Panel builders buy interface relays from us by the row, to switch isolated loads from small control signals. We need a slim DIN rail socket with screw terminals for our five-pin changeover relay, which is sold apart.

1. Relay: body 28 x 5 x 15 mm high, with pins 3.5 mm long in one row, 1.2 mm from one side. From one end, pin 14 is at 1.9 mm; 11, 12, A2 and A1 follow after 5.04, 5.04, 11.34 and 3.78 mm. Load pins are 1.0 mm along the row by 0.5; coil pins are 0.5 square.
2. Each socket takes 6.2 mm of rail. Comb jumpers of that pitch, with blades 4 x 0.8 mm, link neighbours at 14, 11, A1 and A2.
3. Rail: EN 60715, 35 x 7.5 mm, on a flat panel. The socket goes on by hand with under 50 N, comes off with a screwdriver and doesn't rock.
4. At most 105 mm across the rail and 80 mm in front of it.
5. Wires of 0.2 to 2.5 mm² to IEC 60999, tightened in a closed row with a 0.6 x 3.5 mm blade at 0.5 N m.
6. Load 6 A at 250 V AC. Control 48 or 60 V to suit the relay, AC or DC of either polarity, with a light at the front.
7. Control to load: 4 kV AC, 6 kV impulse and at least 5.5 mm clearance.
8. The relay is changed without tools, with the wires left on and under 20 N of hand force. It mustn't drop out when freed. The socket carries a marker 6 mm wide.
9. -40 to 55 °C, IP20, flame-retardant plastics.
10. 500,000 a year at a works cost under €1.50. The maker moulds plastics and stamps strip. It has no wiring bench, and its final assembly line loads from one side only.

The designer's answer:

**What 6.2 mm leaves inside**

The pitch governs everything. Two side walls of 0.8 mm leave 4.6 mm, and a clamp for 2.5 mm² wire needs about 4.4 mm of it. Walls of 1.0 mm would leave 4.2 mm, and the clamp wouldn't fit.

The relay takes 5.0 mm, so no full wall can stand beside it. Its faces stay open, and lips 0.55 mm thick hold only its two ends, 5.1 mm apart.

The other hard cases are 6 A through small sections, 0.5 N m on a small screw, 6 kV between control and load, and a rail catch that must bend over a steel lip.

**A deep tray and a flat cover**

Two equal halves would be simple to mould, but they would split every clamp pocket and the rail catch at mid-width. Nothing would stand by itself until the second half came. The line loads from one side, so I choose a deep tray with a nearly flat cover.

Screws or rivets for the cover would add pieces and need bosses where the conductors run. Instead, 22 hooks on the cover catch ledges in the tray, with 0.35 mm of overlap. Ten of them are near live metal. Their barbs face the ends, where slides can form them, so the cover stays closed there. The other twelve are formed through windows.

**Five terminals in steps**

With all the terminals level at the front, the wire of an inner one would have to pass through its outer neighbour. They therefore step back by 19.3 mm and outward by 9.45 mm.

All five at one end would need four steps, or 77 mm. Even with the first face at the 80 mm limit, the last clamp pocket, 14.4 mm deep, would end about 12 mm behind the rail's front. The panel is at 7.5 mm. So the three load terminals go at one end and the two control terminals at the other.

Terminal 14 is nearest the relay, then 11, then 12, in the order of the pins. The three load conductors then nest in one layer without crossing.

**Strips instead of wires**

There is no wiring bench, so tinned brass strip 0.8 mm thick carries the load current. Each conductor is a flat blank with one bend, which raises a tongue into the clamp. On all but terminal 12, forks for the comb blades are stamped in the same blank. They stand 0.67 mm open, so a 0.8 mm blade spreads them.

Between clamp and relay, the brass is narrowest at the 1.8 mm finger behind the relay: 6 / (1.8 x 0.8) = 4.2 A/mm². A phosphor bronze contact is soldered there. Its two leaves, each 2.0 x 0.3 mm at the narrowest, carry 5 A/mm² together.

The load leaves stand 0.16 mm apart and the pin is 1.0 mm, so each leaf moves 0.42 mm. The pin row lies close to the tray's floor, so these leaves drop past it to cover the pin's full thickness. The coil contacts hang from the circuit board and reach the row from the other side.

**A clamp that keeps its force in metal**

A screw bearing straight on the wire turns on the strands, and its nut would push on thin plastic. At 0.5 N m an M2.5 screw gives about 0.5 / (0.2 x 0.0025) = 1,000 N. I use a rising cage: the screw bears on the tongue and draws the cage's floor up under the wire, so the force closes in metal.

The cage is folded from 0.7 mm steel with lapped ends, so the thread has 1.4 mm of metal, about three pitches. It travels 2.4 mm in 5.3 turns and closes fully on the tongue. A guard below its floor shuts the wire opening as it rises.

When the screw is undone, it leaves its thread after 1.2 mm. Its head meets the plastic shoulder only after 1.3 mm, so it doesn't jack the housing apart. That margin is only 0.1 mm, which the tolerances of screw, cage and housing can use up. They have to be added up and the shoulder moved forward to suit.

**Control side and isolation**

A bridge on the board makes polarity irrelevant. A surge resistor and a reservoir capacitor let the relay run on AC. These parts and the LED aren't in the model yet. The board lies face down, with its parts in the 3.5 mm above the tray's floor. A clear rod brings the light of its LED to the front.

A rib of full height separates control from load. The nearest metal is the contact of pin 12, whose side is at 48.7 mm from the lower end. The board's edge is at 55.0 mm, which leaves 6.3 mm.

**Holding the rail**

A separate spring foot would mean 500,000 more pieces to make and fit each year. The cost aim favours a loop moulded with the housing: two legs 0.8 mm thick carry a bar with the catch and a screwdriver's eye.

The free recess is 34.8 mm, so a 35 mm rail keeps the loop stretched by 0.2 mm. Both lip slots taper to about 1 mm, to stop rocking. The catch lifts about 1.2 mm, a little more as the body rocks in.

The legs are short, so their roots strain by an estimated 5% going on and 7% coming off. That calls for unfilled, moisture-conditioned polyamide for the housing.

**Getting the relay out of a closed row**

Fingers can't grip a 5 mm relay between its neighbours, so a lever lifts it. The hand pushes 15.3 mm from the pivot and the toe lifts at 6.7 mm, so 20 N becomes about 45 N. Over its 27° swing the toe rises 3.7 mm, more than the 3.5 mm pins.

A new relay presses the toe down and shuts the lever. A nose then sits over the relay, and a sprung finger clicks behind a bump. On the cover's lip, a low land narrows the slot to about 4.85 mm, which grips a freed relay.

**Making it at 500,000 a year**

- Housing, cover, lever and light guide are injection moulded. Flat partings and 0.5° of draft suit the tray; slides form the wire openings.
- Conductors, contacts and cages come from progressive dies. That asks for one strip thickness per piece and simple bends.
- Screws are cold headed and thread rolled.
- The board is bought in as a populated assembly.
- All five clamps are alike, and one input conductor serves both A1 and A2.

**Order of assembly**

1. Solder the contacts on the three load conductors, then add cages and screws.
2. Solder the coil contacts and input conductors to the board, add their clamps and test the unit.
3. Lay the tray open side up. Drop in the load terminals, coil unit, light guide and lever.
4. Press the cover home. Its posts hold the load conductors and the board down.

**Check against the brief**

1. Relay fit: met. The bay is at least 28.3 x 5.1 mm, except at the land that grips the relay, and the leaves cover the full thickness of every pin.
2. Pitch and jumpers: the four comb notches are there. The socket and its lever's head are 6.2 mm wide, with nothing to spare between neighbours. Both must be drawn narrower by their moulding tolerance, or a long row outgrows the pitch and the levers rub. The pitch of a long row is then to be tested, as is the fork force. A relay forces the slot at the land open by 5.0 - 4.85 = 0.15 mm, so the socket swells to 6.35 mm there and misses the pitch. The grip must press on the relay's end instead, along its 28 mm; its force has to be worked out.
3. Rail: it clears the panel by 1.3 mm. The push is an estimated 25 N; this, removal and rocking are to be tested. EN 60715 allows a rail of 34.7 mm, which would be loose by 0.1 mm, so the recess must be smaller and the legs' strain worked out again. The loop has no stop against over-prying; the housing needs one.
4. Room: met. It is 95.2 mm across the rail, about 96.5 with the catch lifted, of the 105 allowed, and reaches 72.5 mm forward, of the 80 allowed, at the worst point of the lever's swing.
5. Wires: solid wire fits, but the clamp misses the 0.5 N m. The opening is 2.4 x 2.8 mm, less two corners, for a wire of 1.8 mm, and the clamp closes to zero. Stranded wire and the standard's gauge for 2.5 mm² are to be tested. The cage's strength at 0.5 N m is to be tested, and so is the blade's fit. A screw slot of 0.6 mm would leave the 0.6 mm blade no room, so the slot is 0.7 mm wide and leaves it 0.1 mm. The cage's floor spans 3.0 mm and joins the sides over 3.2 mm, so it would see 1,000 x 3.0 / 8 / (3.2 x 0.7² / 6) = about 1,430 MPa, far above the yield of mild steel. The cage needs a stronger steel or section, to be worked out for the pull of a low-friction screw, which is well over 1,000 N; thicker strip would take width from the wire.
6. Ratings: temperature rise, the coil supply and the light are to be tested. A 48 V supply that may sag needs the 48 V relay. On 60 V AC the capacitor can charge towards 1.41 x 60 = 85 V, so it and the resistor have to be sized to the coil's limit.
7. Isolation: clearance met, 6.3 mm against 5.5; both voltages are to be tested. Metal lies close behind the openings, so a row should end in a separator plate.
8. Relay change: no tools, wires left on, and a channel of 6.5 x 6.2 mm for the 6 mm marker: met. Hand force, the lift at the relay's far end and the grip on a freed relay are to be tested. The lever has no return spring; the next relay shuts it.
9. Environment: IP20 met, since every opening to live metal is under 5 mm in at least one direction and keeps out a 12 mm test finger. Flame-retardant grades are chosen for the housing, cover, lever and light guide; the temperature range is to be tested. The light guide is moulded in a clear flame-retardant polycarbonate, since a plain grade would miss the brief.
10. Volume and line: the line is met, as everything enters the tray from its open side. The volume isn't shown and the €1.50 is not costed: cavities, cycle times and prices have to be worked out.

The model that follows doesn't yet have the new relay grip, cage, rail recess, loop stop, screw shoulder or widths, nor the board's parts. All hold up its release for tooling.

design.py (build123d, millimetres) builds the pieces and their assembly, and ends with product, the parts list, where each made piece names the folder of its shop programs. Its other words: bodies: what moves as one, the first standing still; joins: how the copies of a body hold; joints: a tree, each at 0 in the pose drawn; holds_by: the pair that keeps a setting, or hand, or load; stops: copies that meet at the end of a range; couples: gears, screws, belts and cables; followers: pushed along until they touch; order: each copy with the way it comes from, and how far; show: about six seconds of the product at work; stands: false if it is held, hung or bolted down; mounted: what a wall, door or bench holds; limbs: a latch, tab or flap that bends as part of its piece; yearly: how many are made in a year; spec: the ratings, loads, sizes and flows of such a product; tools: tool points with their payload.

FILE: design.py
"""Slim DIN rail socket with screw terminals for a five-pin changeover relay, 6 A 250 V, control 48 or 60 V AC/DC to suit the relay."""
from functools import cache
from math import asin, degrees

from build123d import *

# Pieces share one frame: X from the rail seat to the front, Y up, Z across from the housing's side to the cover's.
# In an outline, a third number rounds that corner.

# Shell
WIDTH, SKIN, WALL, RIB, LIP = 6.2, 0.8, 0.9, 0.8, 0.55
RIM, MID = WIDTH - SKIN, WIDTH / 2
DRAFT, PLAY = 0.5, 0.1
INNER_Z = (SKIN + PLAY, RIM - PLAY)  # what moves between the two sides
BACK, TOP, WAIST, SEAT_TOP = -6.2, 95.2, 3.8, 63.6
EAR = [(12.15, 91.2), (12.15, 96.85, 1.95), (WAIST, 91.5, 0.5), (WAIST, SEAT_TOP - 0.4, 0.4), (0, SEAT_TOP, 0.2)]
KEY_Y, KEY_LONG, KEY_Z, KEY_GAP = 42.9, 4.6, 2.9, 0.2
BARRIER_Y = 52.5  # rib between coil and load

# DIN foot for an EN 60715 TH35 rail: the free recess is under the rail's width and both slots taper, so the loop clamps the lips
RAIL_Y, RAIL_WIDE, RAIL_T, RAIL_PRELOAD, RAIL_SLOT, RAIL_PINCH = 30.6, 35, 1, 0.2, 1.3, 0.05
HOOK_REACH, CATCH_REACH = 1.9, 1
CATCH_Y = RAIL_Y + RAIL_WIDE - RAIL_PRELOAD
HOOK_TIP, CATCH_TIP = RAIL_Y + HOOK_REACH, CATCH_Y - CATCH_REACH
RAIL_HOOK = [(0, RAIL_Y), (RAIL_PINCH - RAIL_T, RAIL_Y), (-RAIL_SLOT, HOOK_TIP - 0.9), (-1.9, HOOK_TIP), (-3.9, HOOK_TIP), (BACK, 30.2), (BACK, 12.9)]
# The loop is moulded with the housing: two legs carry a bar with the catch and a screwdriver's eye.
LOOP_Z, BAR_X, LEG_T, LOW_LEG, HIGH_LEG, LEG_RISE, ROOT_R = 0.9, BACK + 1.25, 0.8, 64.4, 89.5, 1.4, 0.5
CATCH = [(0, CATCH_Y), (-RAIL_T, CATCH_Y), (-1.2, CATCH_TIP), (-2.1, CATCH_TIP), (BACK, 66.3, 1.2)]
DRIVER_EYE = [(BACK, TOP, 1.5), (-1.3, TOP), (-1.3, 94.3), (-3, 93.3), (-3.8, 93.2), (-3.8, HIGH_LEG + LEG_RISE + LEG_T - 0.2, 0.5)]
LOOP = [(WAIST + 0.4, LOW_LEG - 0.6), (WAIST, LOW_LEG - 0.6), (WAIST, LOW_LEG, ROOT_R), *CATCH, *DRIVER_EYE,
        (WAIST, HIGH_LEG + LEG_T, ROOT_R), (WAIST, 91.1), (WAIST + 0.4, 91.1)]
LOOP_WINDOW = [(WAIST, LOW_LEG + LEG_T, ROOT_R), (0, CATCH_Y + LEG_T + 0.1), (BAR_X, 66.8, 0.6), (BAR_X, HIGH_LEG + LEG_RISE, 0.6), (WAIST, HIGH_LEG, ROOT_R)]

# Tiers: (front face, end face, way inward). Places in a tier are (behind the front, in from the end).
FRONT, STEP_X, STEP_Y, CENTRE_Y = 51.5, 19.3, 9.45, 50.4
T12, T11, T14 = [(FRONT - i * STEP_X, (2 - i) * STEP_Y, 1) for i in (2, 1, 0)]
A1, A2 = [(x, 2 * CENTRE_Y - y, -1) for x, y, _ in (T14, T11)]
TIERS = {"14": T14, "11": T11, "12": T12, "A1": A1, "A2": A2}
NOTCHED = (T14, T11, A1, A2)
STEP_DOWN = 0.6
TIER_END = [(0, STEP_DOWN), (0.6, 0), (6.2, 0), (6.7, STEP_DOWN)]
NOTCH_LIP, HEEL = (STEP_X, -1.7), (14.8, STEP_DOWN, 0.8)
NOTCH = [HEEL, (17, 6.5), (18.1, 7.8), (18.8, 9.6), (22.1, 8.4), (21.5, 6.9), (21.5, 5.5)]
NOTCH_FLOOR, SLANT = Vector(20.45, 9), 20
ENTRY, ENTRY_WIDE = (9, 11.9), 2.8

# Rising-cage clamps for IEC 60999 wires of 0.2 to 2.5 mm2 and an ISO 2380 blade 0.6 x 3.5
SCREW_IN, SCREW_D, SCREW_PITCH, SCREW_LONG, POINT_D, POINT_LONG = 5.2, 2.5, 0.45, 4.5, 1.8, 0.4
HEAD_D, HEAD_HIGH, SLOT_WIDE, SLOT_DEEP, ACCESS_D = 4.3, 1.2, 0.7, 0.65, 3.7
THROAT, THROAT_IN, THROAT_CORNER, FUNNEL = 9.5, 1.8, 0.9, 38
STRIP_T, STRIP_R, TONGUE_WIDE, TONGUE_TIP = 0.8, 0.7, 2.4, 2.1
SCREW_TIP = THROAT - STRIP_T
CAGE_LONG, CAGE_WIDE, CAGE_T, CAGE_R, CAGE_PLAY, LAP_GAP, LAP_ENDS = 4.4, 4.4, 0.7, 0.35, 0.15, 0.1, (1.38, -2)
CAGE_TRAVEL, WIRE_STOP, POCKET_WALL = ENTRY[1] - THROAT, 9.9, 1.2
CAGE_WINDOW, CAGE_NUT = CAGE_TRAVEL + STRIP_T + PLAY, 2 * CAGE_T + LAP_GAP
CAGE_HIGH = CAGE_T + CAGE_WINDOW + CAGE_NUT
GUARD_WIDE, GUARD_DROP, GUARD_ROOM, CAGE_CHEEK = 3, CAGE_TRAVEL - CAGE_T, 1.2, 2.3
SCREW_FLOAT = PLAY + CAGE_NUT - POINT_LONG + PLAY  # an undone screw leaves its thread before its head meets the shoulder
SHOULDER = SCREW_TIP - SCREW_LONG - HEAD_HIGH - SCREW_FLOAT
POCKET_FLOOR = ENTRY[1] + CAGE_T
POCKET = (SCREW_IN - CAGE_LONG / 2 - CAGE_PLAY, SCREW_IN + CAGE_LONG / 2 + CAGE_PLAY)
BUTTRESS = (4.4, 5.8, POCKET[1], 11.1)
TONGUE_Z = (MID - TONGUE_WIDE / 2, MID + TONGUE_WIDE / 2)
CAGE_SIDE, LAPS = (CAGE_WIDE - CAGE_T) / 2, (CAGE_HIGH - CAGE_NUT + CAGE_T / 2, CAGE_HIGH - CAGE_T / 2)
CAGE_PATH = [(LAP_ENDS[0], LAPS[0]), (-CAGE_SIDE, LAPS[0]), (-CAGE_SIDE, CAGE_T / 2), (CAGE_SIDE, CAGE_T / 2), (CAGE_SIDE, LAPS[1]), (LAP_ENDS[1], LAPS[1])]
GUARD_PATH = [(0, CAGE_T / 2), ((CAGE_LONG - CAGE_T) / 2, CAGE_T / 2), ((CAGE_LONG - CAGE_T) / 2, -GUARD_DROP)]
SERRATIONS, SERRATION = (4.8, 6.5), (0.4, 1.3, 0.2)  # where, and wide, long, deep

# Bay for the standard 28 x 5 x 15 slim relay
BAY_X, BAY_Y, BAY_LONG, LIP_REACH, RELAY_LONG, RELAY_HIGH = 50.7, 49, 28.4, 0.9, 28, 15
BAY = (BAY_Y - BAY_LONG / 2, BAY_Y + BAY_LONG / 2)
PIN_GAPS = (1.9, 5.04, 5.04, 11.34, 3.78)  # 14, 11, 12, A2, A1
PINS = [BAY_Y - RELAY_LONG / 2 + sum(PIN_GAPS[:i + 1]) for i in range(5)]
PIN_SLOT, LOAD_SLOT = 1.0, 1.4  # along their row the coil pins measure 0.5 and the load pins 1
RELAY_WIDE, PIN_SIDE = 5, 1.2  # the row lies off the relay's middle, toward the housing's side
PIN_Z = MID - RELAY_WIDE / 2 + PIN_SIDE
LEVER_POST_Y, FIXED_POST_X, FIXED_POST_Y = 27.4, 66.5, 72.5
LEVER_POST = [(FRONT, LEVER_POST_Y), (65.7, LEVER_POST_Y), (65.7, 28.2), (66.3, 28.2), (66.7, 31, 12),
              (66.1, BAY[0] + LIP_REACH), (BAY_X, BAY[0] + LIP_REACH)]
FIXED_POST = [(BAY_X, BAY[1] - LIP_REACH), (FIXED_POST_X, BAY[1] - LIP_REACH), (FIXED_POST_X, 72.4), (64.9, 72.8),
              (62.5, FIXED_POST_Y), (FRONT, FIXED_POST_Y)]
MOUTH_X, MOUTH, BRAKE_X, BRAKE_LONG = 65.3, 0.3, 59, 2  # lead-in, and a land on the cover's lip that holds the ejected relay

# Two-leaf contacts: a channel whose sides run on as leaves
LEAF_X, LEAF_T, LEAF_R, LEAF_WIDE, CHANNEL, LOAD_WIDE, COIL_WIDE = 40.7, 0.3, 0.6, 2, 3.5, 3.4, 2.6
LEAF_ROOT, LEAF_THROAT, LEAF_TIP = 4, (8.1, 0.12), (9, 0.8)
LEAF_Z, TAIL_BACK = LEAF_T + LEAF_R, 1.05
# For the load pins the leaves are longer, flare wider and drop past the pin row
LOAD_CHANNEL, LOAD_TIP, LEAF_SLANT, PAST_ROW = 2.2, (LEAF_TIP[0], 1), (4.4, 7.4), 0.8
LOAD_DROP = SKIN + LEAF_Z - (PIN_Z - PAST_ROW)
CELL, CELL_PLAY = (LEAF_X - PLAY, BAY_X - RIB), 0.2
LOAD_CELL, COIL_CELL = LOAD_WIDE + 2 * CELL_PLAY, COIL_WIDE + 2 * CELL_PLAY

# Conductors lie flat near the floor, far under the cover's seam; each has a tongue bent up
BUS_WIDE, BUS_R, BLANK_R, FINGER_WIDE = 2.8, 1.9, 0.4, 1.8
BUS_Z, BUS_IN, TRUNK, WING, FLANGE_TOP = SKIN + LEAF_T, 12.2, 13.5, (7.9, WIRE_STOP), 4.8
FLANGE, FLANGE_Z = (BUS_IN - BUS_WIDE / 2, BUS_IN + BUS_WIDE / 2), BUS_Z + STRIP_T + STRIP_R
# Forks for comb blades 4 x 0.8, as (in from the notch's floor, across)
COMB_WAY, COMB_WALL, COMB_CELL, FORK_TIP, FORK_IN = Vector(1, 0).rotate(Axis.Z, 90 - SLANT), WALL, (6.2, 3.4), 1.5, PINS[0] - T14[1]
FORK_HALF = [(1.2, 1), (2.2, 0.27, 0.6), (3.2, 0.6, 1), (7.6, 0.6, 0.55)]

# Board and light guide
BOARD_Z, BOARD_T, BOARD_R, TAIL_TOP, TAIL_WIDE = 4.3, 0.8, 1, 5.3, 1.2
BOARD = [(12, 55), (46.8, 55), (46.8, 70.6), (38, 70.6), (38, 65), (25.3, 65), (25.3, 80.05), (20, 80.05), (20, 65), (12, 65)]
INPUT_HOLE, COIL_HOLE = 1.7, 1.4
TAIL_PATH = [(0, LEAF_T / 2), (-TAIL_BACK, LEAF_T / 2), (-TAIL_BACK, BOARD_Z - TAIL_TOP)]
BOARD_PADS, PAD_D, POST_D = [(13.6, 56.6), (37.4, 56.2), (21.3, 68.5)], 1.6, 1.2
GUIDE_Y, GUIDE_D, GUIDE_X, GUIDE_LONG = 67.85, 2.4, 47.2, 22.3
COLLAR_D, COLLAR_X, COLLAR_T = 3.6, 51.6, 1.2
SADDLES = [(COLLAR_X - PLAY - WALL, COLLAR_X - PLAY), (COLLAR_X + COLLAR_T + PLAY, COLLAR_X + COLLAR_T + PLAY + WALL),
           (FIXED_POST_X - WALL, FIXED_POST_X)]

# Lever
PIVOT, AXLE_D, PIVOT_D, HUB_ROOM = Vector(55.8, 30.9), 1.8, 2.0, 1.7
TOE_Z, TAIL_R, TOE_BACK, LEVER_BACK, ROOF_Y, ROOF_END, LUG = 3.9, 7, 48, 47.7, 34.1, 65.2, (62.8, 33)
SWING = round(degrees(asin((ROOF_Y - PIVOT.Y) / TAIL_R)), 1)
BUMP, BUMP_R, CLICK, CLICK_R = (63.06, 32.75), 0.7, (61.98, 33.27), 0.5  # detent
FINGER_X, FINGER_Y, FINGER_T, ARM_LOW, ARM_TOP, WEB_X, TAIL_LOW = 60.3, 30.6, 1.2, 27.1, 29.8, 66.1, 29.6
HEAD_FRONT, HEAD_LOW, HEAD_TOP, MARKER_X, BEAD, BEAD_R = 71.1, 25.9, 35.1, 68.1, (71.05, 36.1), 0.55
MARKER_CHANNEL = [(HEAD_FRONT, 26.6), (69.6, 27.5), (69.2, 27.5), (MARKER_X, 27.2, 0.3), (MARKER_X, 33.7, 0.3), (69.2, 33.3), (69.6, 33.3), (HEAD_FRONT, 34.1)]
LEVER_HEAD = [(66, 28), (66, HEAD_LOW, 0.2), (HEAD_FRONT, HEAD_LOW), *MARKER_CHANNEL, (HEAD_FRONT, BEAD[1]), (70.5, BEAD[1]),
              (70.45, HEAD_TOP, 0.4), (66.4, HEAD_TOP), (66.9, 31, 12), (66.55, 28)]
NOSE_X = BAY_X + RELAY_HIGH + PLAY
NOSE = [(NOSE_X, BAY[0] - 0.2), (67.5, BAY[0] - 0.2), (67.3, 36.3, 0.1), (NOSE_X, 35.6)]
# The arm with its tail and detent finger, the toe, and their room in the housing, whose walls stop the tail both ways
TAIL_X = PIVOT.X - TAIL_R
FINGER = [(WEB_X, FINGER_Y + FINGER_T, 0.4), (FINGER_X + FINGER_T, FINGER_Y + FINGER_T, 0.7), (FINGER_X + FINGER_T, CLICK[1] - 0.4, 0.2),
          (CLICK[0], CLICK[1] - 0.4), (CLICK[0], CLICK[1] + 0.4), (FINGER_X, CLICK[1] + 0.4, 0.4), (FINGER_X, FINGER_Y, 1.9), (WEB_X, FINGER_Y, 0.35)]
LEVER_ARM = [(TAIL_X, PIVOT.Y), (TAIL_X, TAIL_LOW), (52, TAIL_LOW), (52.4, 29.9), (PIVOT.X, 29.9, 2), (59.6, ARM_LOW, 1), (67.2, ARM_LOW), (67.2, BAY[0]),
             (WEB_X, BAY[0]), *FINGER, (WEB_X, ARM_TOP, 0.35), (60.6, ARM_TOP, 4), (55.6, 34.2, 3)]
TOE = [(TAIL_X, 30.5), (53.5, 31), (BAY_X, 34.6, 1), (BAY_X, 37.9, 0.3), (49.6, 37.9), (TOE_BACK, 35), (TOE_BACK, 31.5)]
LEVER_ROOM = [(LEVER_BACK, TAIL_LOW), (50, TAIL_LOW), (50, LEVER_POST_Y + WALL),
              (52.7, LEVER_POST_Y + WALL), (52.7, 29.7), (55.6, 29.7), (56.4, 27), (MARKER_X, 27), (MARKER_X, HEAD_TOP), (ROOF_END - 1.3, HEAD_TOP),
              (ROOF_END, BAY[0] - 0.4), (ROOF_END, LUG[1]), LUG, (LUG[0], ROOF_Y), (LEVER_BACK, ROOF_Y)]

# Snap hooks
WINDOW, LEDGE, LEDGE_Z = 1.7, 0.42, 1.9
SNAP_ROOT, SNAP_T, BARB, SNAP_TIP_Z, SNAP_RELIEF, BARB_Z = 0.8, 0.55, 0.45, 0.8, 0.8, LEDGE_Z - PLAY / 2


def on(tier, *points):
    """Places in a tier, in the frame of the pieces."""
    x, y, way = tier
    return [(x - p.X, y + way * p.Y) if isinstance(p, Vector) else (x - p[0], y + way * p[1], *p[2:]) for p in points]


# Window centre, way of the barb, size of the window along and across it.
# Near live metal the barbs face the ends, where slides form them, so that the cover stays closed there.
BLIND_SNAPS = [*[(*on(t, (4.7, 1.5)), -90 * t[2], WINDOW, 2) for t in TIERS.values()],
               *[(*on(t, (14.9, 6.7)), -90 * t[2], 2.4, WINDOW) for t in NOTCHED], ((-2.9, 10.3), -90, 2.4, WINDOW)]
OPEN_SNAPS = [(at, way, WINDOW, wide) for at, way, wide in [
    *[(*on(t, (23.4, 4.8)), 0, 2.4) for t in (T14, T11, A1)], ((10.7, 92), 180, 2.4), ((5.5, 89.5), 0, 2.4), ((2.2, 60.2), 0, 2.4),
    ((-3.9, 29.3), 0, 2.4), ((64.4, 71.1), -90, 2.4), ((64.4, 64.6), 90, 2.4), ((48.9, 54.1), 180, 2.4), ((64.5, 33), 90, 1.9), ((54.4, 28.7), 180, 1.7)]]
SNAPS = BLIND_SNAPS + OPEN_SNAPS
NICKS, NICK_R = [(0, 62.4), *on(A2, (12, STEP_DOWN)), *on(A2, TIER_END[-1]), *on(A1, TIER_END[-1])], 0.15  # in the cover's edge


def rise(start, y):
    """From a place at 45 degrees up to the height y, and on to the back of the contact cells."""
    return [start, (start[0] + y - start[1], y), (CELL[0] - RIB - PLAY, y)]


# Middle lines of the conductors and of the ribs between them
START = (THROAT + STRIP_R, BUS_IN)
FORK = [NOTCH_FLOOR + COMB_WAY * (FORK_IN - NOTCH_FLOOR.Y) / COMB_WAY.Y, NOTCH_FLOOR + COMB_WAY * FORK_TIP]
RUNS = {"14": [on(T14, START, (TRUNK, BUS_IN), (TRUNK, FORK_IN + BUS_WIDE / 2)), on(T14, (TRUNK, FORK_IN), *FORK)],
        "11": [on(T11, START, (TRUNK, BUS_IN)) + rise((T11[0] - TRUNK, 35.3), PINS[1]), on(T11, (TRUNK, FORK_IN), *FORK)],
        "12": [on(T12, START, (12.2, BUS_IN)) + rise((T12[0] - 12.2, 24), PINS[2])],
        "A1": [on(A1, START, (12.9, BUS_IN), (18.5, FORK_IN), *FORK)]}
LOADS = dict(zip(("14", "11", "12"), PINS))
FORK_SIDE = NOTCH_FLOOR + COMB_WAY.rotate(Axis.Z, -90) * (COMB_CELL[1] + RIB) / 2
BARRIERS = [on(t, FORK_SIDE + COMB_WAY) + rise(*on(t, FORK_SIDE + COMB_WAY * 9.6), y + PIN_GAPS[1] / 2) for t, y in zip((T14, T11), PINS)]
LOAD_PADS = [*[(FRONT - TRUNK, y) for y in LOADS.values()], *[p for t in (T14, T11) for p in on(t, (12, BUS_IN + 0.2), (21, FORK_IN))], *on(T12, (12.2, 15))]
INPUT_PADS = [p for t in (A1, A2) for p in on(t, (12, BUS_IN), (21, FORK_IN))]
INPUT_TAILS = [on(t, (THROAT - STRIP_T / 2, FLANGE[1] - TAIL_WIDE / 2))[0] for t in (A1, A2)]
COIL_TAILS = [(LEAF_X - TAIL_BACK + 0.25, y) for y in (PINS[4], PINS[3])]
COMBS = {t: Pos(on(t, NOTCH_FLOOR)[0]) * Rot(Z=t[2] * (90 + SLANT)) for t in NOTCHED}


def corners(x0, x1, y0, y1):
    return [(x0, y0), (x1, y0), (x1, y1), (x0, y1)]


def figure(points):
    """A closed outline with its corners rounded."""
    with BuildSketch() as s:
        Polygon(*[p[:2] for p in points], align=None)
        for x, y, r in [p for p in points if len(p) > 2 and p[2] > 0]:
            fillet(s.vertices().sort_by_distance((x, y, 0))[0], r)
    return s.sketch


def band(path, wide, radius=0):
    """A band along a middle line that bends with this radius."""
    ways = [(Vector(b) - Vector(a)).normalized() for a, b in zip(path, path[1:])]
    sides = {1: [], -1: []}
    for p, a, b in zip(path, ways[:1] + ways, ways + ways[-1:]):
        mitre = (a + b).rotate(Axis.Z, 90) / (1 + a.dot(b))
        turn = a.cross(b).Z
        for side, edge in sides.items():
            q = Vector(p) + mitre * side * wide / 2
            edge.append((q.X, q.Y, radius + (-wide if side * turn > 0 else wide) / 2 if radius and abs(turn) > 1e-6 else 0))
    return figure(sides[1] + sides[-1][::-1])


def drafted(sketch, z0, z1):
    """The sketch, full size at z0, drawn to z1 with the mould's draft."""
    solids = []
    for face in sketch.faces():
        prism = Solid.extrude(face.moved(Pos(Z=z0)), (0, 0, z1 - z0))
        sides = [f for f in prism.faces() if abs(f.normal_at().Z) < 0.5]
        solids.append(prism.draft(sides, Plane.XY.offset(z0), DRAFT if z1 > z0 else -DRAFT))
    return solids


def discs(places, d):
    with BuildSketch() as s, Locations(*places):
        Circle(d / 2)
    return s.sketch


def snap_plan(margin, ledge=0):
    """A rectangle at each snap: its window and a margin all round, or on the barb's side less a ledge."""
    with BuildSketch() as s:
        for at, way, long, wide in SNAPS:
            with Locations(Pos(at) * Rot(Z=way)):
                add(figure(corners(-long / 2 - margin, long / 2 + (-ledge or margin), -wide / 2 - margin, wide / 2 + margin)))
    return s.sketch


@cache
def outline():
    """The side view that housing and cover share."""
    lower = on(T12, HEEL, *TIER_END[::-1]) + [p for t in (T11, T14) for p in on(t, NOTCH_LIP, *NOTCH[::-1], *TIER_END[::-1])]
    upper = on(A1, *TIER_END, *NOTCH, NOTCH_LIP) + on(A2, *TIER_END, *NOTCH)
    return figure(lower + LEVER_POST + FIXED_POST + upper + EAR + RAIL_HOOK)


def relay_room():
    return figure(corners(BAY_X, HEAD_FRONT, *BAY))


def chambers():
    # The housing's inside between its walls, ribs and bosses
    with BuildSketch() as s:
        add(outline())
        add(relay_room(), mode=Mode.SUBTRACT)
        offset(amount=-WALL, kind=Kind.INTERSECTION)
        with BuildSketch(mode=Mode.SUBTRACT):
            add(snap_plan(RIB))
            for t in TIERS.values():
                add(figure(on(t, *corners(-1, POCKET_FLOOR + WALL, 0, POCKET[1] + POCKET_WALL))))
                add(figure(on(t, *corners(SCREW_TIP - WALL, ENTRY[1] + RIB, 0, WIRE_STOP + RIB))))
                add(figure(on(t, *corners(POCKET_FLOOR, NOTCH[1][0], 0, SCREW_IN))))  # the heel
                add(figure(on(t, *corners(*BUTTRESS))))  # takes the cage's torque
            for path in BARRIERS:
                add(band([*path[:-1], (CELL[0], path[-1][1])], RIB))
            with Locations(*COMBS.values()):
                add(figure(corners(0, COMB_CELL[0], -COMB_CELL[1] / 2 - RIB, COMB_CELL[1] / 2 + RIB)))
            add(figure(corners(CELL[0] - RIB, FRONT, ROOF_Y, PINS[2] + LOAD_CELL / 2 + RIB)))
            add(figure(corners(CELL[0] - RIB, FRONT, PINS[3] - COIL_CELL / 2 - RIB, PINS[4] + COIL_CELL / 2 + RIB)))
            add(figure(corners(LEVER_BACK - RIB, MARKER_X, HEAD_LOW, BAY[0])))  # round the lever
            add(band([(0, BARRIER_Y), (BAY_X, BARRIER_Y)], RIB))
            add(figure(corners(0, WALL + RIB, KEY_Y - 3.3, KEY_Y + 3.3)))  # behind the cover's key
            add(figure(corners(SADDLES[0][0], SADDLES[1][1], BAY[1], FIXED_POST_Y + 2)))
            add(discs(BOARD_PADS, PAD_D))
            for solid_corner in ((BACK, WALL, 29.1, 33), (0, 3.85, 61, SEAT_TOP), (5, 13, 92.3, TOP)):  # rail hook, seat, ear
                add(figure(corners(*solid_corner)))
        for t in TIERS.values():
            add(figure(on(t, *corners(WALL, 2.9, WALL, POCKET[0] - RIB))))  # cores out the tier's corner
    return s.sketch


def pockets():
    # Seats of the clamps, tongues, forks, contacts, lever and light guide
    with BuildSketch() as s:
        for t in TIERS.values():
            add(figure(on(t, *corners(SHOULDER, POCKET_FLOOR, *POCKET))))
            add(figure(on(t, *corners(POCKET_FLOOR, POCKET_FLOOR + GUARD_DROP + PLAY, POCKET[0], POCKET[0] + GUARD_ROOM + PLAY))))
            add(figure(on(t, *corners(SCREW_TIP - PLAY, THROAT + PLAY, TONGUE_TIP - PLAY, BUS_IN))))
        with Locations(*COMBS.values()):
            add(figure(corners(COMB_WALL, COMB_CELL[0] + 0.5, -COMB_CELL[1] / 2, COMB_CELL[1] / 2)))
        for y, wide in zip(PINS, 3 * [LOAD_CELL] + 2 * [COIL_CELL]):
            add(figure(corners(*CELL, y - wide / 2, y + wide / 2)))
        for y in LOADS.values():
            add(band([(CELL[0] - 2 * RIB, y), (LEAF_X, y)], FINGER_WIDE + 2 * CELL_PLAY))
        add(figure(LEVER_ROOM))
        with Locations(PIVOT):
            Circle(HUB_ROOM)
        with Locations(BUMP):
            Circle(BUMP_R, mode=Mode.SUBTRACT)
        add(figure(corners(SADDLES[0][1], SADDLES[1][0], BAY[1] + WALL, FIXED_POST_Y - WALL)))
    return s.sketch


def windows():
    """The 22 snap windows and the pivot hole in the housing's side."""
    return drafted(snap_plan(0), 0, LEDGE_Z) + drafted(discs([PIVOT], PIVOT_D), 0, SKIN)


def entry(tier, reach=0):
    """The wire opening of a tier, from reach outside its end face to the clamp."""
    # It funnels to a throat whose two corners carry the tongue's tip
    x, y, way = tier
    half, c = ENTRY_WIDE / 2, THROAT_CORNER
    throat = [(THROAT + c, -half), (ENTRY[1], -half), (ENTRY[1], half), (THROAT + c, half), (THROAT, half - c), (THROAT, c - half)]
    with BuildPart() as p:
        with BuildSketch(Plane.XZ.offset(-y - way * THROAT_IN)) as s:
            add(figure([(x - deep, MID + z) for deep, z in throat]))
        extrude(amount=THROAT_IN + reach, dir=(0, -way, 0), taper=-FUNNEL)
        extrude(s.sketch, amount=POCKET[0] + PLAY - THROAT_IN, dir=(0, way, 0))
        with BuildSketch(Plane.XY.offset(MID)):
            add(figure(on(tier, *corners(*ENTRY, -reach, POCKET[0] + PLAY))))
        extrude(amount=half, both=True, mode=Mode.INTERSECT)
    return p.part


def gates(margin):
    # Where housing and cover each form half of a screw's or the light guide's hole
    with BuildSketch() as s:
        for t in TIERS.values():
            add(figure(on(t, *corners(-margin, SHOULDER + margin, SCREW_IN - HEAD_D / 2 - margin, SCREW_IN + HEAD_D / 2 + margin))))
        for x0, x1 in SADDLES:
            add(figure(corners(x0 - margin, x1 + margin, GUIDE_Y - 1.5 - margin, GUIDE_Y + 1.5 + margin)))
    return s.sketch


def front_holes():
    # Screwdriver holes, smaller than the heads, and the light guide's seat
    with BuildPart() as p:
        with Locations(*[(*on(t, (SHOULDER / 2, SCREW_IN))[0], MID) for t in TIERS.values()]):
            Cylinder(ACCESS_D / 2, SHOULDER + 0.4, rotation=(0, 90, 0))
        with Locations((GUIDE_X + GUIDE_LONG / 2, GUIDE_Y, MID)):
            Cylinder(GUIDE_D / 2 + PLAY / 2, GUIDE_LONG, rotation=(0, 90, 0))
    return p.part


def key(gap):
    """The cover's locating key in the rail seat, or with a gap its notch."""
    with BuildPart() as p:
        with BuildSketch(Plane.YZ.offset(0.02 - gap)), Locations((KEY_Y, KEY_Z - gap)):
            RectangleRounded(KEY_LONG + 2 * gap, RIM + 0.5 - KEY_Z + 2 * gap, 0.2 + gap, align=(Align.CENTER, Align.MIN))
        extrude(amount=WALL - PLAY + 1.5 * gap)
    return p.part


def mouth():
    # Lead-ins for the relay on the four lips
    with BuildPart() as p:
        with BuildSketch(Plane.XZ.offset(-BAY[1])):
            add(figure([(MOUTH_X, LIP), (FIXED_POST_X, LIP - MOUTH), (FIXED_POST_X + 1, LIP - MOUTH), (FIXED_POST_X + 1, WIDTH - LIP + MOUTH),
                        (FIXED_POST_X, WIDTH - LIP + MOUTH), (MOUTH_X, WIDTH - LIP)]))
        extrude(amount=BAY_LONG)
    return p.part


def housing_blank():
    with BuildSketch() as loop:
        add(figure(LOOP))
        add(figure(LOOP_WINDOW), mode=Mode.SUBTRACT)
    with BuildPart() as p:
        add(drafted(outline(), RIM, 0))
        add(drafted(loop.sketch, RIM, LOOP_Z))
    return p.part


@cache
def make_housing():
    with BuildSketch() as slots:  # for the relay's pins and the combs' blades
        with Locations(*[Pos(BAY_X - RIB / 2, y) for y in PINS[3:]], *[c * Pos(COMB_WALL / 2, 0) for c in COMBS.values()]):
            Rectangle(WALL + 0.4, PIN_SLOT)
        with Locations(*[(BAY_X - RIB / 2, y) for y in LOADS.values()]):
            Rectangle(WALL + 0.4, LOAD_SLOT)
    with BuildSketch() as bay:  # the fixed post's wall ends in a lead-in
        add(relay_room())
        add(figure([(FIXED_POST_X - WALL, BAY[1]), (FIXED_POST_X + WALL, BAY[1]), (FIXED_POST_X + WALL, BAY[1] + 1)]))
    with BuildSketch() as board_seat:
        add(figure(corners(CELL[0] - 2 * RIB, BOARD[1][0] + CELL_PLAY, BOARD[0][1], GUIDE_Y)))
    with BuildPart() as p:
        add(housing_blank())
        add(drafted(chambers(), RIM, SKIN), mode=Mode.SUBTRACT)
        add(drafted(pockets(), RIM, SKIN), mode=Mode.SUBTRACT)
        add(drafted(discs(LOAD_PADS + INPUT_PADS, PAD_D), SKIN, BUS_Z))
        for t in TIERS.values():  # room for the wire's end, over a ledge that carries the tongue's wing
            add(drafted(figure(on(t, *corners(THROAT, ENTRY[1], SCREW_IN, WIRE_STOP))), RIM, TONGUE_Z[0]), mode=Mode.SUBTRACT)
        add(drafted(bay.sketch, RIM, LIP) + [mouth()], mode=Mode.SUBTRACT)
        add(drafted(slots.sketch, RIM, BUS_Z - PLAY), mode=Mode.SUBTRACT)
        add(drafted(board_seat.sketch, RIM, BOARD_Z - LEAF_T - PLAY), mode=Mode.SUBTRACT)
        add(drafted(discs(BOARD_PADS, PAD_D + 0.4), RIM, BOARD_Z), mode=Mode.SUBTRACT)
        add(drafted(figure(corners(LEVER_BACK, 54, ROOF_Y - 1, PINS[0] + LOAD_CELL / 2)), RIM, TOE_Z - PLAY), mode=Mode.SUBTRACT)
        add(drafted(gates(PLAY), RIM, MID), mode=Mode.SUBTRACT)
        add(front_holes(), mode=Mode.SUBTRACT)
        add(drafted(snap_plan(-PLAY, LEDGE), RIM, LEDGE_Z), mode=Mode.SUBTRACT)
        add(windows(), mode=Mode.SUBTRACT)
        add([entry(t) for t in TIERS.values()] + [key(KEY_GAP)], mode=Mode.SUBTRACT)
    return p.part


def hook_place(at, way, long):
    """At a hook's face, with X the way of its barb."""
    return Pos(at) * Rot(Z=way) * Pos(long / 2 - LEDGE - PLAY, 0)


@cache
def snap_hook(wide):
    # A tapered hook with its barb and lead-in
    with BuildPart() as p:
        add(drafted(figure(corners(-SNAP_ROOT, BARB + PLAY, -wide / 2, wide / 2)), RIM, SNAP_TIP_Z))
        with BuildSketch(Plane.XZ):
            add(figure([(-SNAP_ROOT, RIM), (-SNAP_T, SNAP_TIP_Z), (0, SNAP_TIP_Z), (BARB, SNAP_TIP_Z + 0.7), (BARB, BARB_Z), (0, BARB_Z), (0, RIM)]))
        extrude(amount=wide, both=True, mode=Mode.INTERSECT)
    return p.part


def reliefs():
    # Far from live metal the mould forms the barbs through windows in the cover; with them the pivot hole and the nicks
    with BuildSketch() as s:
        for at, way, long, wide in OPEN_SNAPS:
            with Locations(hook_place(at, way, long)):
                Rectangle(SNAP_RELIEF, wide - 2 * PLAY, align=(Align.MIN, Align.CENTER))
    return drafted(s.sketch, WIDTH, BARB_Z) + drafted(discs([PIVOT], PIVOT_D) + discs(NICKS, 2 * NICK_R), WIDTH, RIM)


@cache
def make_cover():
    with BuildPart() as p:
        add(drafted(outline(), RIM, WIDTH))
        add(drafted(relay_room(), RIM, WIDTH - LIP) + [mouth()], mode=Mode.SUBTRACT)
        with BuildSketch(Plane.XZ.offset(-BAY[1] - PLAY)), Locations((BRAKE_X, RIM)):
            add(figure([(-BRAKE_LONG / 2, 0), (BRAKE_LONG / 2, 0), (BRAKE_LONG, 0.3), (-BRAKE_LONG, 0.3)]))
        extrude(amount=LIP_REACH)
        add(drafted(gates(0), RIM, MID))
        add(front_holes(), mode=Mode.SUBTRACT)
        add(drafted(discs(BOARD_PADS, PAD_D), RIM, BOARD_Z + BOARD_T))
        add(drafted(discs(LOAD_PADS, POST_D), RIM, BUS_Z + STRIP_T))  # posts hold the conductors down
        add(key(0))
        add([hook_place(at, way, long) * snap_hook(wide - 4 * PLAY) for at, way, long, wide in SNAPS])
        add(reliefs(), mode=Mode.SUBTRACT)
    return p.part


@cache
def make_lever():
    low, high = INNER_Z
    with BuildSketch() as head:
        add(figure(LEVER_HEAD))
        with Locations(BEAD):
            Circle(BEAD_R)
    with BuildSketch() as arm:
        add(figure(LEVER_ARM))
        with Locations(CLICK):
            Circle(CLICK_R)
    with BuildPart() as p:
        add(drafted(head.sketch, high, 0) + drafted(head.sketch, high, WIDTH))
        add(drafted(arm.sketch, high, low))
        add(drafted(figure(TOE), high, TOE_Z))  # it passes beside the relay's first pin
        add(drafted(figure(NOSE), high, low + PLAY))
        with Locations((PIVOT.X, PIVOT.Y, MID)):
            Cylinder(AXLE_D / 2, WIDTH - PLAY)
    return p.part


def bus(name):
    """The flat part of a conductor: its runs, the comb's fork and the finger that carries a relay contact."""
    with BuildSketch() as s:
        for path in RUNS[name]:
            add(band(path, BUS_WIDE, BUS_R))
        if name in LOADS:
            add(band([(FRONT - TRUNK, LOADS[name]), (LEAF_X + CHANNEL, LOADS[name])], FINGER_WIDE))
        straight = [tuple(v) for e in s.edges().filter_by(GeomType.LINE) for v in e.vertices()]
        fillet([v for v in s.vertices() if straight.count(tuple(v)) == 2 and abs(v.X - RUNS[name][0][0][0]) > PLAY], BLANK_R / 2)
        if TIERS[name] in COMBS:
            with Locations(COMBS[TIERS[name]]):
                add(figure(FORK_HALF + [(x, -y, *r) for x, y, *r in FORK_HALF[::-1]]), mode=Mode.SUBTRACT)
    return s.sketch


def tongue(name):
    """The upright part of a conductor as (in from the tier's end, Z): tongue, wing and flange, and on the input side a solder tail."""
    low, high = TONGUE_Z
    tail = FLANGE[1] - TAIL_WIDE
    top = ([(FLANGE[1], FLANGE_TOP, BLANK_R), (WING[0], FLANGE_TOP, BLANK_R), (WING[0] - 0.4, high)] if name in LOADS else
           [(FLANGE[1], TAIL_TOP, 0.3), (tail, TAIL_TOP, 0.3), (tail, high)])
    return [(TONGUE_TIP, high, BLANK_R), (TONGUE_TIP, low, BLANK_R), (WING[0], low, BLANK_R), (WING[0], SKIN, BLANK_R), (WING[1], SKIN, BLANK_R),
            (WING[1], FLANGE_Z + PLAY, BLANK_R), (FLANGE[0], FLANGE_Z + PLAY, BLANK_R), (FLANGE[0], FLANGE_Z - BLANK_R), (FLANGE[1], FLANGE_Z - BLANK_R), *top]


def conductor(name):
    x, y, way = TIERS[name]
    middle = BUS_Z + STRIP_T / 2
    with BuildPart() as p:
        with BuildSketch(Plane.YZ.offset(x - THROAT)):
            add(figure([(y + way * along, *rest) for along, *rest in tongue(name)]))
            add(figure(corners(*[y + way * along for along in FLANGE], BUS_Z, FLANGE_Z)), mode=Mode.SUBTRACT)
        extrude(amount=STRIP_T)
        with BuildSketch(Plane.XZ.offset(-y - way * BUS_IN)):
            upright = x - THROAT + STRIP_T / 2
            add(band([(x - START[0] - PLAY, middle), (upright, middle), (upright, FLANGE_Z + PLAY)], STRIP_T, STRIP_R + STRIP_T / 2))
        extrude(amount=BUS_WIDE / 2, both=True)
        with BuildSketch(Plane.XY.offset(BUS_Z)):
            add(bus(name))
        extrude(amount=STRIP_T)
        with Locations(*[(*p, MID) for p in on(TIERS[name], *[(THROAT, along) for along in SERRATIONS])]):
            Box(2 * SERRATION[2], *SERRATION[:2], mode=Mode.SUBTRACT)  # coined grooves bite the wire
    return p.part


def make_conductor_14():
    return conductor("14")


def make_conductor_11():
    return conductor("11")


def make_conductor_12():
    return conductor("12")


def make_input_conductor():
    return conductor("A1")


def channel_path(wide):
    half = (wide - LEAF_T) / 2
    return [(-half, LEAF_Z + LEAF_WIDE), (-half, LEAF_T / 2), (half, LEAF_T / 2), (half, LEAF_Z + LEAF_WIDE)]


def leaf_path(wide, tip):
    half = (wide - LEAF_T) / 2
    return [(0, half), (LEAF_ROOT, half), LEAF_THROAT, tip]


def contact(wide, channel=CHANNEL, tip=LEAF_TIP, drop=0):
    # The leaves stand under 0.2 apart, so a pin spreads them
    end, top = tip[0] + LEAF_T, LEAF_Z + LEAF_WIDE
    with BuildPart() as p:
        with BuildSketch():
            add(band(leaf_path(wide, tip), LEAF_T, LEAF_R + LEAF_T / 2))
            mirror(about=Plane.XZ)
        extrude(amount=top)
        with BuildSketch(Plane.XZ):
            add(figure([(0, top), (end, top), (end, LEAF_Z - drop), (LEAF_SLANT[1], LEAF_Z - drop), (LEAF_SLANT[0], LEAF_Z), (0, LEAF_Z)]))
        extrude(amount=wide, both=True, mode=Mode.INTERSECT)
        with BuildSketch(Plane.YZ):
            add(band(channel_path(wide), LEAF_T, LEAF_R + LEAF_T / 2))
        extrude(amount=channel)
    return p.part


def make_contact_spring():
    return contact(LOAD_WIDE, LOAD_CHANNEL, LOAD_TIP, LOAD_DROP)


def make_coil_contact():
    # Its back is soldered flat on the board and its tail in a hole
    with BuildPart() as p:
        add(contact(COIL_WIDE))
        with BuildSketch(Plane.XZ):
            add(band(TAIL_PATH, LEAF_T, LEAF_R + LEAF_T / 2))
        extrude(amount=COIL_WIDE / 2 - LEAF_Z, both=True)
    return p.part


def guard_plate():
    with BuildSketch() as s, Locations((0, -GUARD_DROP)):
        RectangleRounded(GUARD_WIDE, GUARD_DROP - CAGE_R - PLAY, CAGE_R, align=(Align.CENTER, Align.MIN))
    return s.sketch


def make_cage():
    # Folded strip, tapped through its lapped ends; the guard shuts the wire opening behind the rising floor. Y runs along the screw
    neck, front, back = CAGE_WIDE / 2 - CAGE_T - CAGE_R, CAGE_LONG / 2, -CAGE_LONG / 2
    with BuildPart() as guard:
        with BuildSketch(Plane.ZY):
            add(band(GUARD_PATH, CAGE_T, CAGE_R + CAGE_T / 2))
        extrude(amount=neck, both=True)
        with BuildSketch(Plane.XY.offset(front - CAGE_T)):
            add(guard_plate())
        extrude(amount=CAGE_T)
    with BuildPart() as p:
        with BuildSketch():
            add(band(CAGE_PATH, CAGE_T, CAGE_R + CAGE_T / 2))
        extrude(amount=front, both=True)
        with BuildSketch(Plane.ZY):
            add(figure([(back, 0), (front - GUARD_ROOM, 0), (front - GUARD_ROOM, CAGE_T + CAGE_R), (front, CAGE_CHEEK), (front, CAGE_HIGH), (back, CAGE_HIGH)]))
        extrude(amount=CAGE_WIDE, both=True, mode=Mode.INTERSECT)
        add(guard.part)
        with Locations((0, CAGE_HIGH - CAGE_NUT / 2, 0)):
            Cylinder(SCREW_D / 2, CAGE_NUT + 2 * CAGE_R, rotation=(90, 0, 0), mode=Mode.SUBTRACT)
    return p.part


def make_screw():
    # M2.5 with a narrow slotted head and a plain point that stays in the cage when it is undone
    with BuildPart() as p:
        with BuildSketch(Plane.XZ):
            add(figure([(0, -SCREW_LONG), (POINT_D / 2, -SCREW_LONG), (POINT_D / 2, 0.2 - SCREW_LONG), (SCREW_D / 2, POINT_LONG - SCREW_LONG), (SCREW_D / 2, 0),
                        (HEAD_D / 2, 0, 0.2), (HEAD_D / 2, HEAD_HIGH, 0.1), (0, HEAD_HIGH)]))
        revolve(axis=Axis.Z)
        with Locations((0, 0, HEAD_HIGH)):
            Box(HEAD_D + 1, SLOT_WIDE, 2 * SLOT_DEEP, mode=Mode.SUBTRACT)
    return p.part


def make_light_guide():
    # A rod with a collar and a domed end
    with BuildPart() as p:
        with BuildSketch():
            add(figure([(0, 0), (0, GUIDE_D / 2), (GUIDE_LONG, GUIDE_D / 2, 1), (GUIDE_LONG, 0)]))
            add(figure(corners(COLLAR_X - GUIDE_X, COLLAR_X - GUIDE_X + COLLAR_T, 0, COLLAR_D / 2)))
        revolve(axis=Axis.X)
    return p.part


def make_board():
    # It lies face down, so its Y is the housing's -Y
    with BuildPart() as p:
        with BuildSketch():
            add(figure([(x, -y, BOARD_R) for x, y in BOARD]))
            for tails, d in ((INPUT_TAILS, INPUT_HOLE), (COIL_TAILS, COIL_HOLE)):
                with Locations(*[(x, -y) for x, y in tails]):
                    Circle(d / 2, mode=Mode.SUBTRACT)
        extrude(amount=BOARD_T)
    return p.part


UPRIGHT = Plane.YZ.location


def in_clamp(tier, depth):
    return UPRIGHT * Pos(*on(tier, (depth, SCREW_IN))[0], MID)


if __name__ == "__main__":
    screw, cage, spring, coil, feed = make_screw(), make_cage(), make_contact_spring(), make_coil_contact(), make_input_conductor()
    assembly = Compound(children=[
        UPRIGHT * make_housing(),  # Housing-1
        UPRIGHT * make_cover(),  # Cover-1
        UPRIGHT * make_lever(),  # Lever-1
        UPRIGHT * make_conductor_14(),  # Conductor 14-1
        UPRIGHT * make_conductor_11(),  # Conductor 11-1
        UPRIGHT * make_conductor_12(),  # Conductor 12-1
        *[UPRIGHT * Pos(-i * STEP_X, i * STEP_Y) * feed for i in (0, 1)],  # Input conductor
        *[UPRIGHT * Pos(LEAF_X, y, SKIN) * spring for y in PINS[:3]],  # Contact spring
        *[UPRIGHT * Pos(LEAF_X, y, BOARD_Z) * Rot(X=180) * coil for y in PINS[3:]],  # Coil contact
        *[in_clamp(t, POCKET_FLOOR) * Rot(Z=-90) * Rot(Y=90 * t[2]) * cage for t in TIERS.values()],  # Cage
        *[in_clamp(t, SCREW_TIP - SCREW_LONG) * Rot(Y=90) * screw for t in TIERS.values()],  # Clamp screw
        UPRIGHT * Pos(Z=BOARD_Z + BOARD_T) * Rot(X=180) * make_board(),  # Board-1
        UPRIGHT * Pos(GUIDE_X, GUIDE_Y, MID) * make_light_guide(),  # Light guide-1
    ])

ACROSS, BELOW, FORWARD = [1, 0, 0], [-1, 0, 0], [0, 1, 0]
TURNS = round(360 * CAGE_TRAVEL / SCREW_PITCH)
CLAMPS = [(name, f"Clamp screw-{i}", f"Cage-{i}", list(in_clamp(t, SCREW_TIP).position)) for i, (name, t) in enumerate(TIERS.items(), 1)]
STRIPS = {**{name: f"Conductor {name}-1" for name in LOADS}, "A1": "Input conductor-1", "A2": "Input conductor-2"}
CLAMP_STEPS = {name: [{"put": [c], "from": [0, 0, -TIERS[name][2]], "travel": 8}, {"put": [s], "from": FORWARD, "travel": 6}] for name, s, c, _ in CLAMPS}
ORDER = [{"put": ["Housing-1"]}]
for i, name in enumerate(LOADS, 1):
    ORDER += [{"group": f"terminal {name}", "steps": [{"put": [STRIPS[name]]}, {"put": [f"Contact spring-{i}"], "from": BELOW, "travel": 8}, *CLAMP_STEPS[name]]},
              {"put": [f"@terminal {name}"], "from": ACROSS, "travel": 10}]
ORDER += [{"group": "coil unit", "steps": [  # soldered, washed and tested outside the housing
    {"put": ["Board-1"]}, {"put": ["Coil contact-1", "Coil contact-2", STRIPS["A1"], STRIPS["A2"]], "from": BELOW, "travel": 8},
    *CLAMP_STEPS["A1"], *CLAMP_STEPS["A2"]]},
    *[{"put": [copy], "from": ACROSS, "travel": 10} for copy in ("@coil unit", "Light guide-1", "Lever-1", "Cover-1")]]
BLACK = {"material": "PA6 V0", "finish": "#26272a plastic"}
FILLED = BLACK | {"material": "PA6-GF30 V0"}
TINNED = {"material": "brass C260", "finish": "tin"}
SPRUNG = {"material": "phosphor bronze", "finish": "tin", "flexible": True}  # they press only once a relay, sold apart, is in
M2_5 = {"d": SCREW_D, "pitch": SCREW_PITCH}

# Strips and board copper carry all current: there are no wires inside.
product = {
    "name": "Slim DIN rail relay socket",
    "yearly": 500000,
    "pieces": {
        "Housing": {"folder": "housing", **BLACK},
        "Cover": {"folder": "cover", **BLACK},
        "Lever": {"folder": "lever", **FILLED},
        **{f"Conductor {name}": {"folder": f"conductor_{name}", **TINNED} for name in LOADS},
        "Input conductor": {"folder": "input_conductor", **TINNED},
        "Contact spring": {"folder": "contact_spring", **SPRUNG},
        "Coil contact": {"folder": "coil_contact", **SPRUNG},
        "Cage": {"folder": "cage", "material": "steel DC01", "finish": "zinc steel",
                 "threads": [{"male": False, **M2_5, "from": [0, CAGE_HIGH, 0], "to": [0, CAGE_HIGH - CAGE_NUT, 0]}]},
        "Clamp screw": {"folder": "screw", "material": "bolt steel 23MnB4", "finish": "zinc steel",
                        "threads": [{"male": True, **M2_5, "from": [0, 0, POINT_LONG - SCREW_LONG], "to": [0, 0, -SCREW_PITCH]}]},
        "Board": {"folder": "board", "material": "FR4", "finish": "green"},
        "Light guide": {"folder": "light_guide", "material": "PC V0", "finish": "clear"}},
    "bodies": {"frame": ["Housing-1"], "lever": ["Lever-1"],
               **{f"screw {name}": [s] for name, s, _, _ in CLAMPS}, **{f"cage {name}": [c] for name, _, c, _ in CLAMPS}},
    "joins": [["Cover-1", "Housing-1", "snap"],
              *[[f"Contact spring-{i}", STRIPS[name], "solder"] for i, name in enumerate(LOADS, 1)],  # tinned laps 1.6 x 2.2, reflowed in a jig
              *[[f"{piece}-{i}", "Board-1", "solder"] for piece in ("Input conductor", "Coil contact") for i in (1, 2)]],
    "joints": [
        {"name": "eject", "type": "hinge", "on": "frame", "moves": "lever", "at": [MID, PIVOT.X, PIVOT.Y], "axis": [-1, 0, 0],
         "range": [0, SWING], "holds_by": ["Lever-1", "Housing-1"]},
        *[{"name": f"tighten {name}", "type": "hinge", "on": "frame", "moves": f"screw {name}", "at": at, "axis": [0, -1, 0], "range": [0, TURNS]}
          for name, _, _, at in CLAMPS],
        *[{"name": f"clamp {name}", "type": "slide", "on": "frame", "moves": f"cage {name}", "at": at, "axis": FORWARD, "range": [0, CAGE_TRAVEL]}
          for name, _, _, at in CLAMPS]],
    "couples": [{"follows": f"clamp {name}", "drive": f"tighten {name}", "ratio": SCREW_PITCH / 360, "between": [c, s]} for name, s, c, _ in CLAMPS],
    "stops": [*[{"joint": "eject", "at": end, "between": ["Lever-1", "Housing-1"]} for end in (0, SWING)],
              *[{"joint": f"clamp {name}", "at": end, "between": [c, other]}
                for name, _, c, _ in CLAMPS for end, other in ((0, "Housing-1"), (CAGE_TRAVEL, STRIPS[name]))]],
    "limbs": [
        {"name": "detent", "of": "Lever-1", "box": [[FINGER_X - 0.1, FINGER_Y - 0.1, 0], [WEB_X - 0.5, ROOF_Y, WIDTH]],
         "at": [MID, (FINGER_X + WEB_X) / 2, FINGER_Y + FINGER_T / 2], "axis": ACROSS, "range": [0, 8]}],
    "followers": [{"joint": "detent", "between": ["Lever-1", "Housing-1"], "toward": -1}],
    "order": ORDER,
    "show": [{"move": {"eject": SWING}, "seconds": 1.2}, {"move": {"eject": 0}, "seconds": 1},
             {"move": {f"tighten {name}": TURNS for name in TIERS}, "seconds": 2.5}, {"light": True, "seconds": 1.3}],
    "stands": False,
    "mounted": ["Housing-1"],
    # volts and amps are the load's, and the board takes 48 or 60 V, as the relay's coil does; swap is the relay's, and the socket leaves the rail by a screwdriver.
    "spec": {"size": [WIDTH, 77.8, TOP], "grams": 23, "volts": 250, "amps": 6, "hz": 50, "ka": 1, "bil_kv": 6, "watts_lost": 0.3, "ip": 20,
             "mates": [["Housing-1", "DIN foot", [MID, 0, RAIL_Y + RAIL_WIDE / 2], FORWARD],
                       ["Housing-1", "slim 5-pin relay bay"], ["Housing-1", "6.2 mm jumper notch"]],
             "loads": [{"on": "Lever-1", "newtons": 20, "way": [0, 0, -1], "at": [MID, *BEAD]}, {"joint": "tighten 14", "newton_metres": 0.5}],
             "swap": {"pull": FORWARD, "grip": "Lever-1", "release": "eject", "live": False, "tools": False}},
}
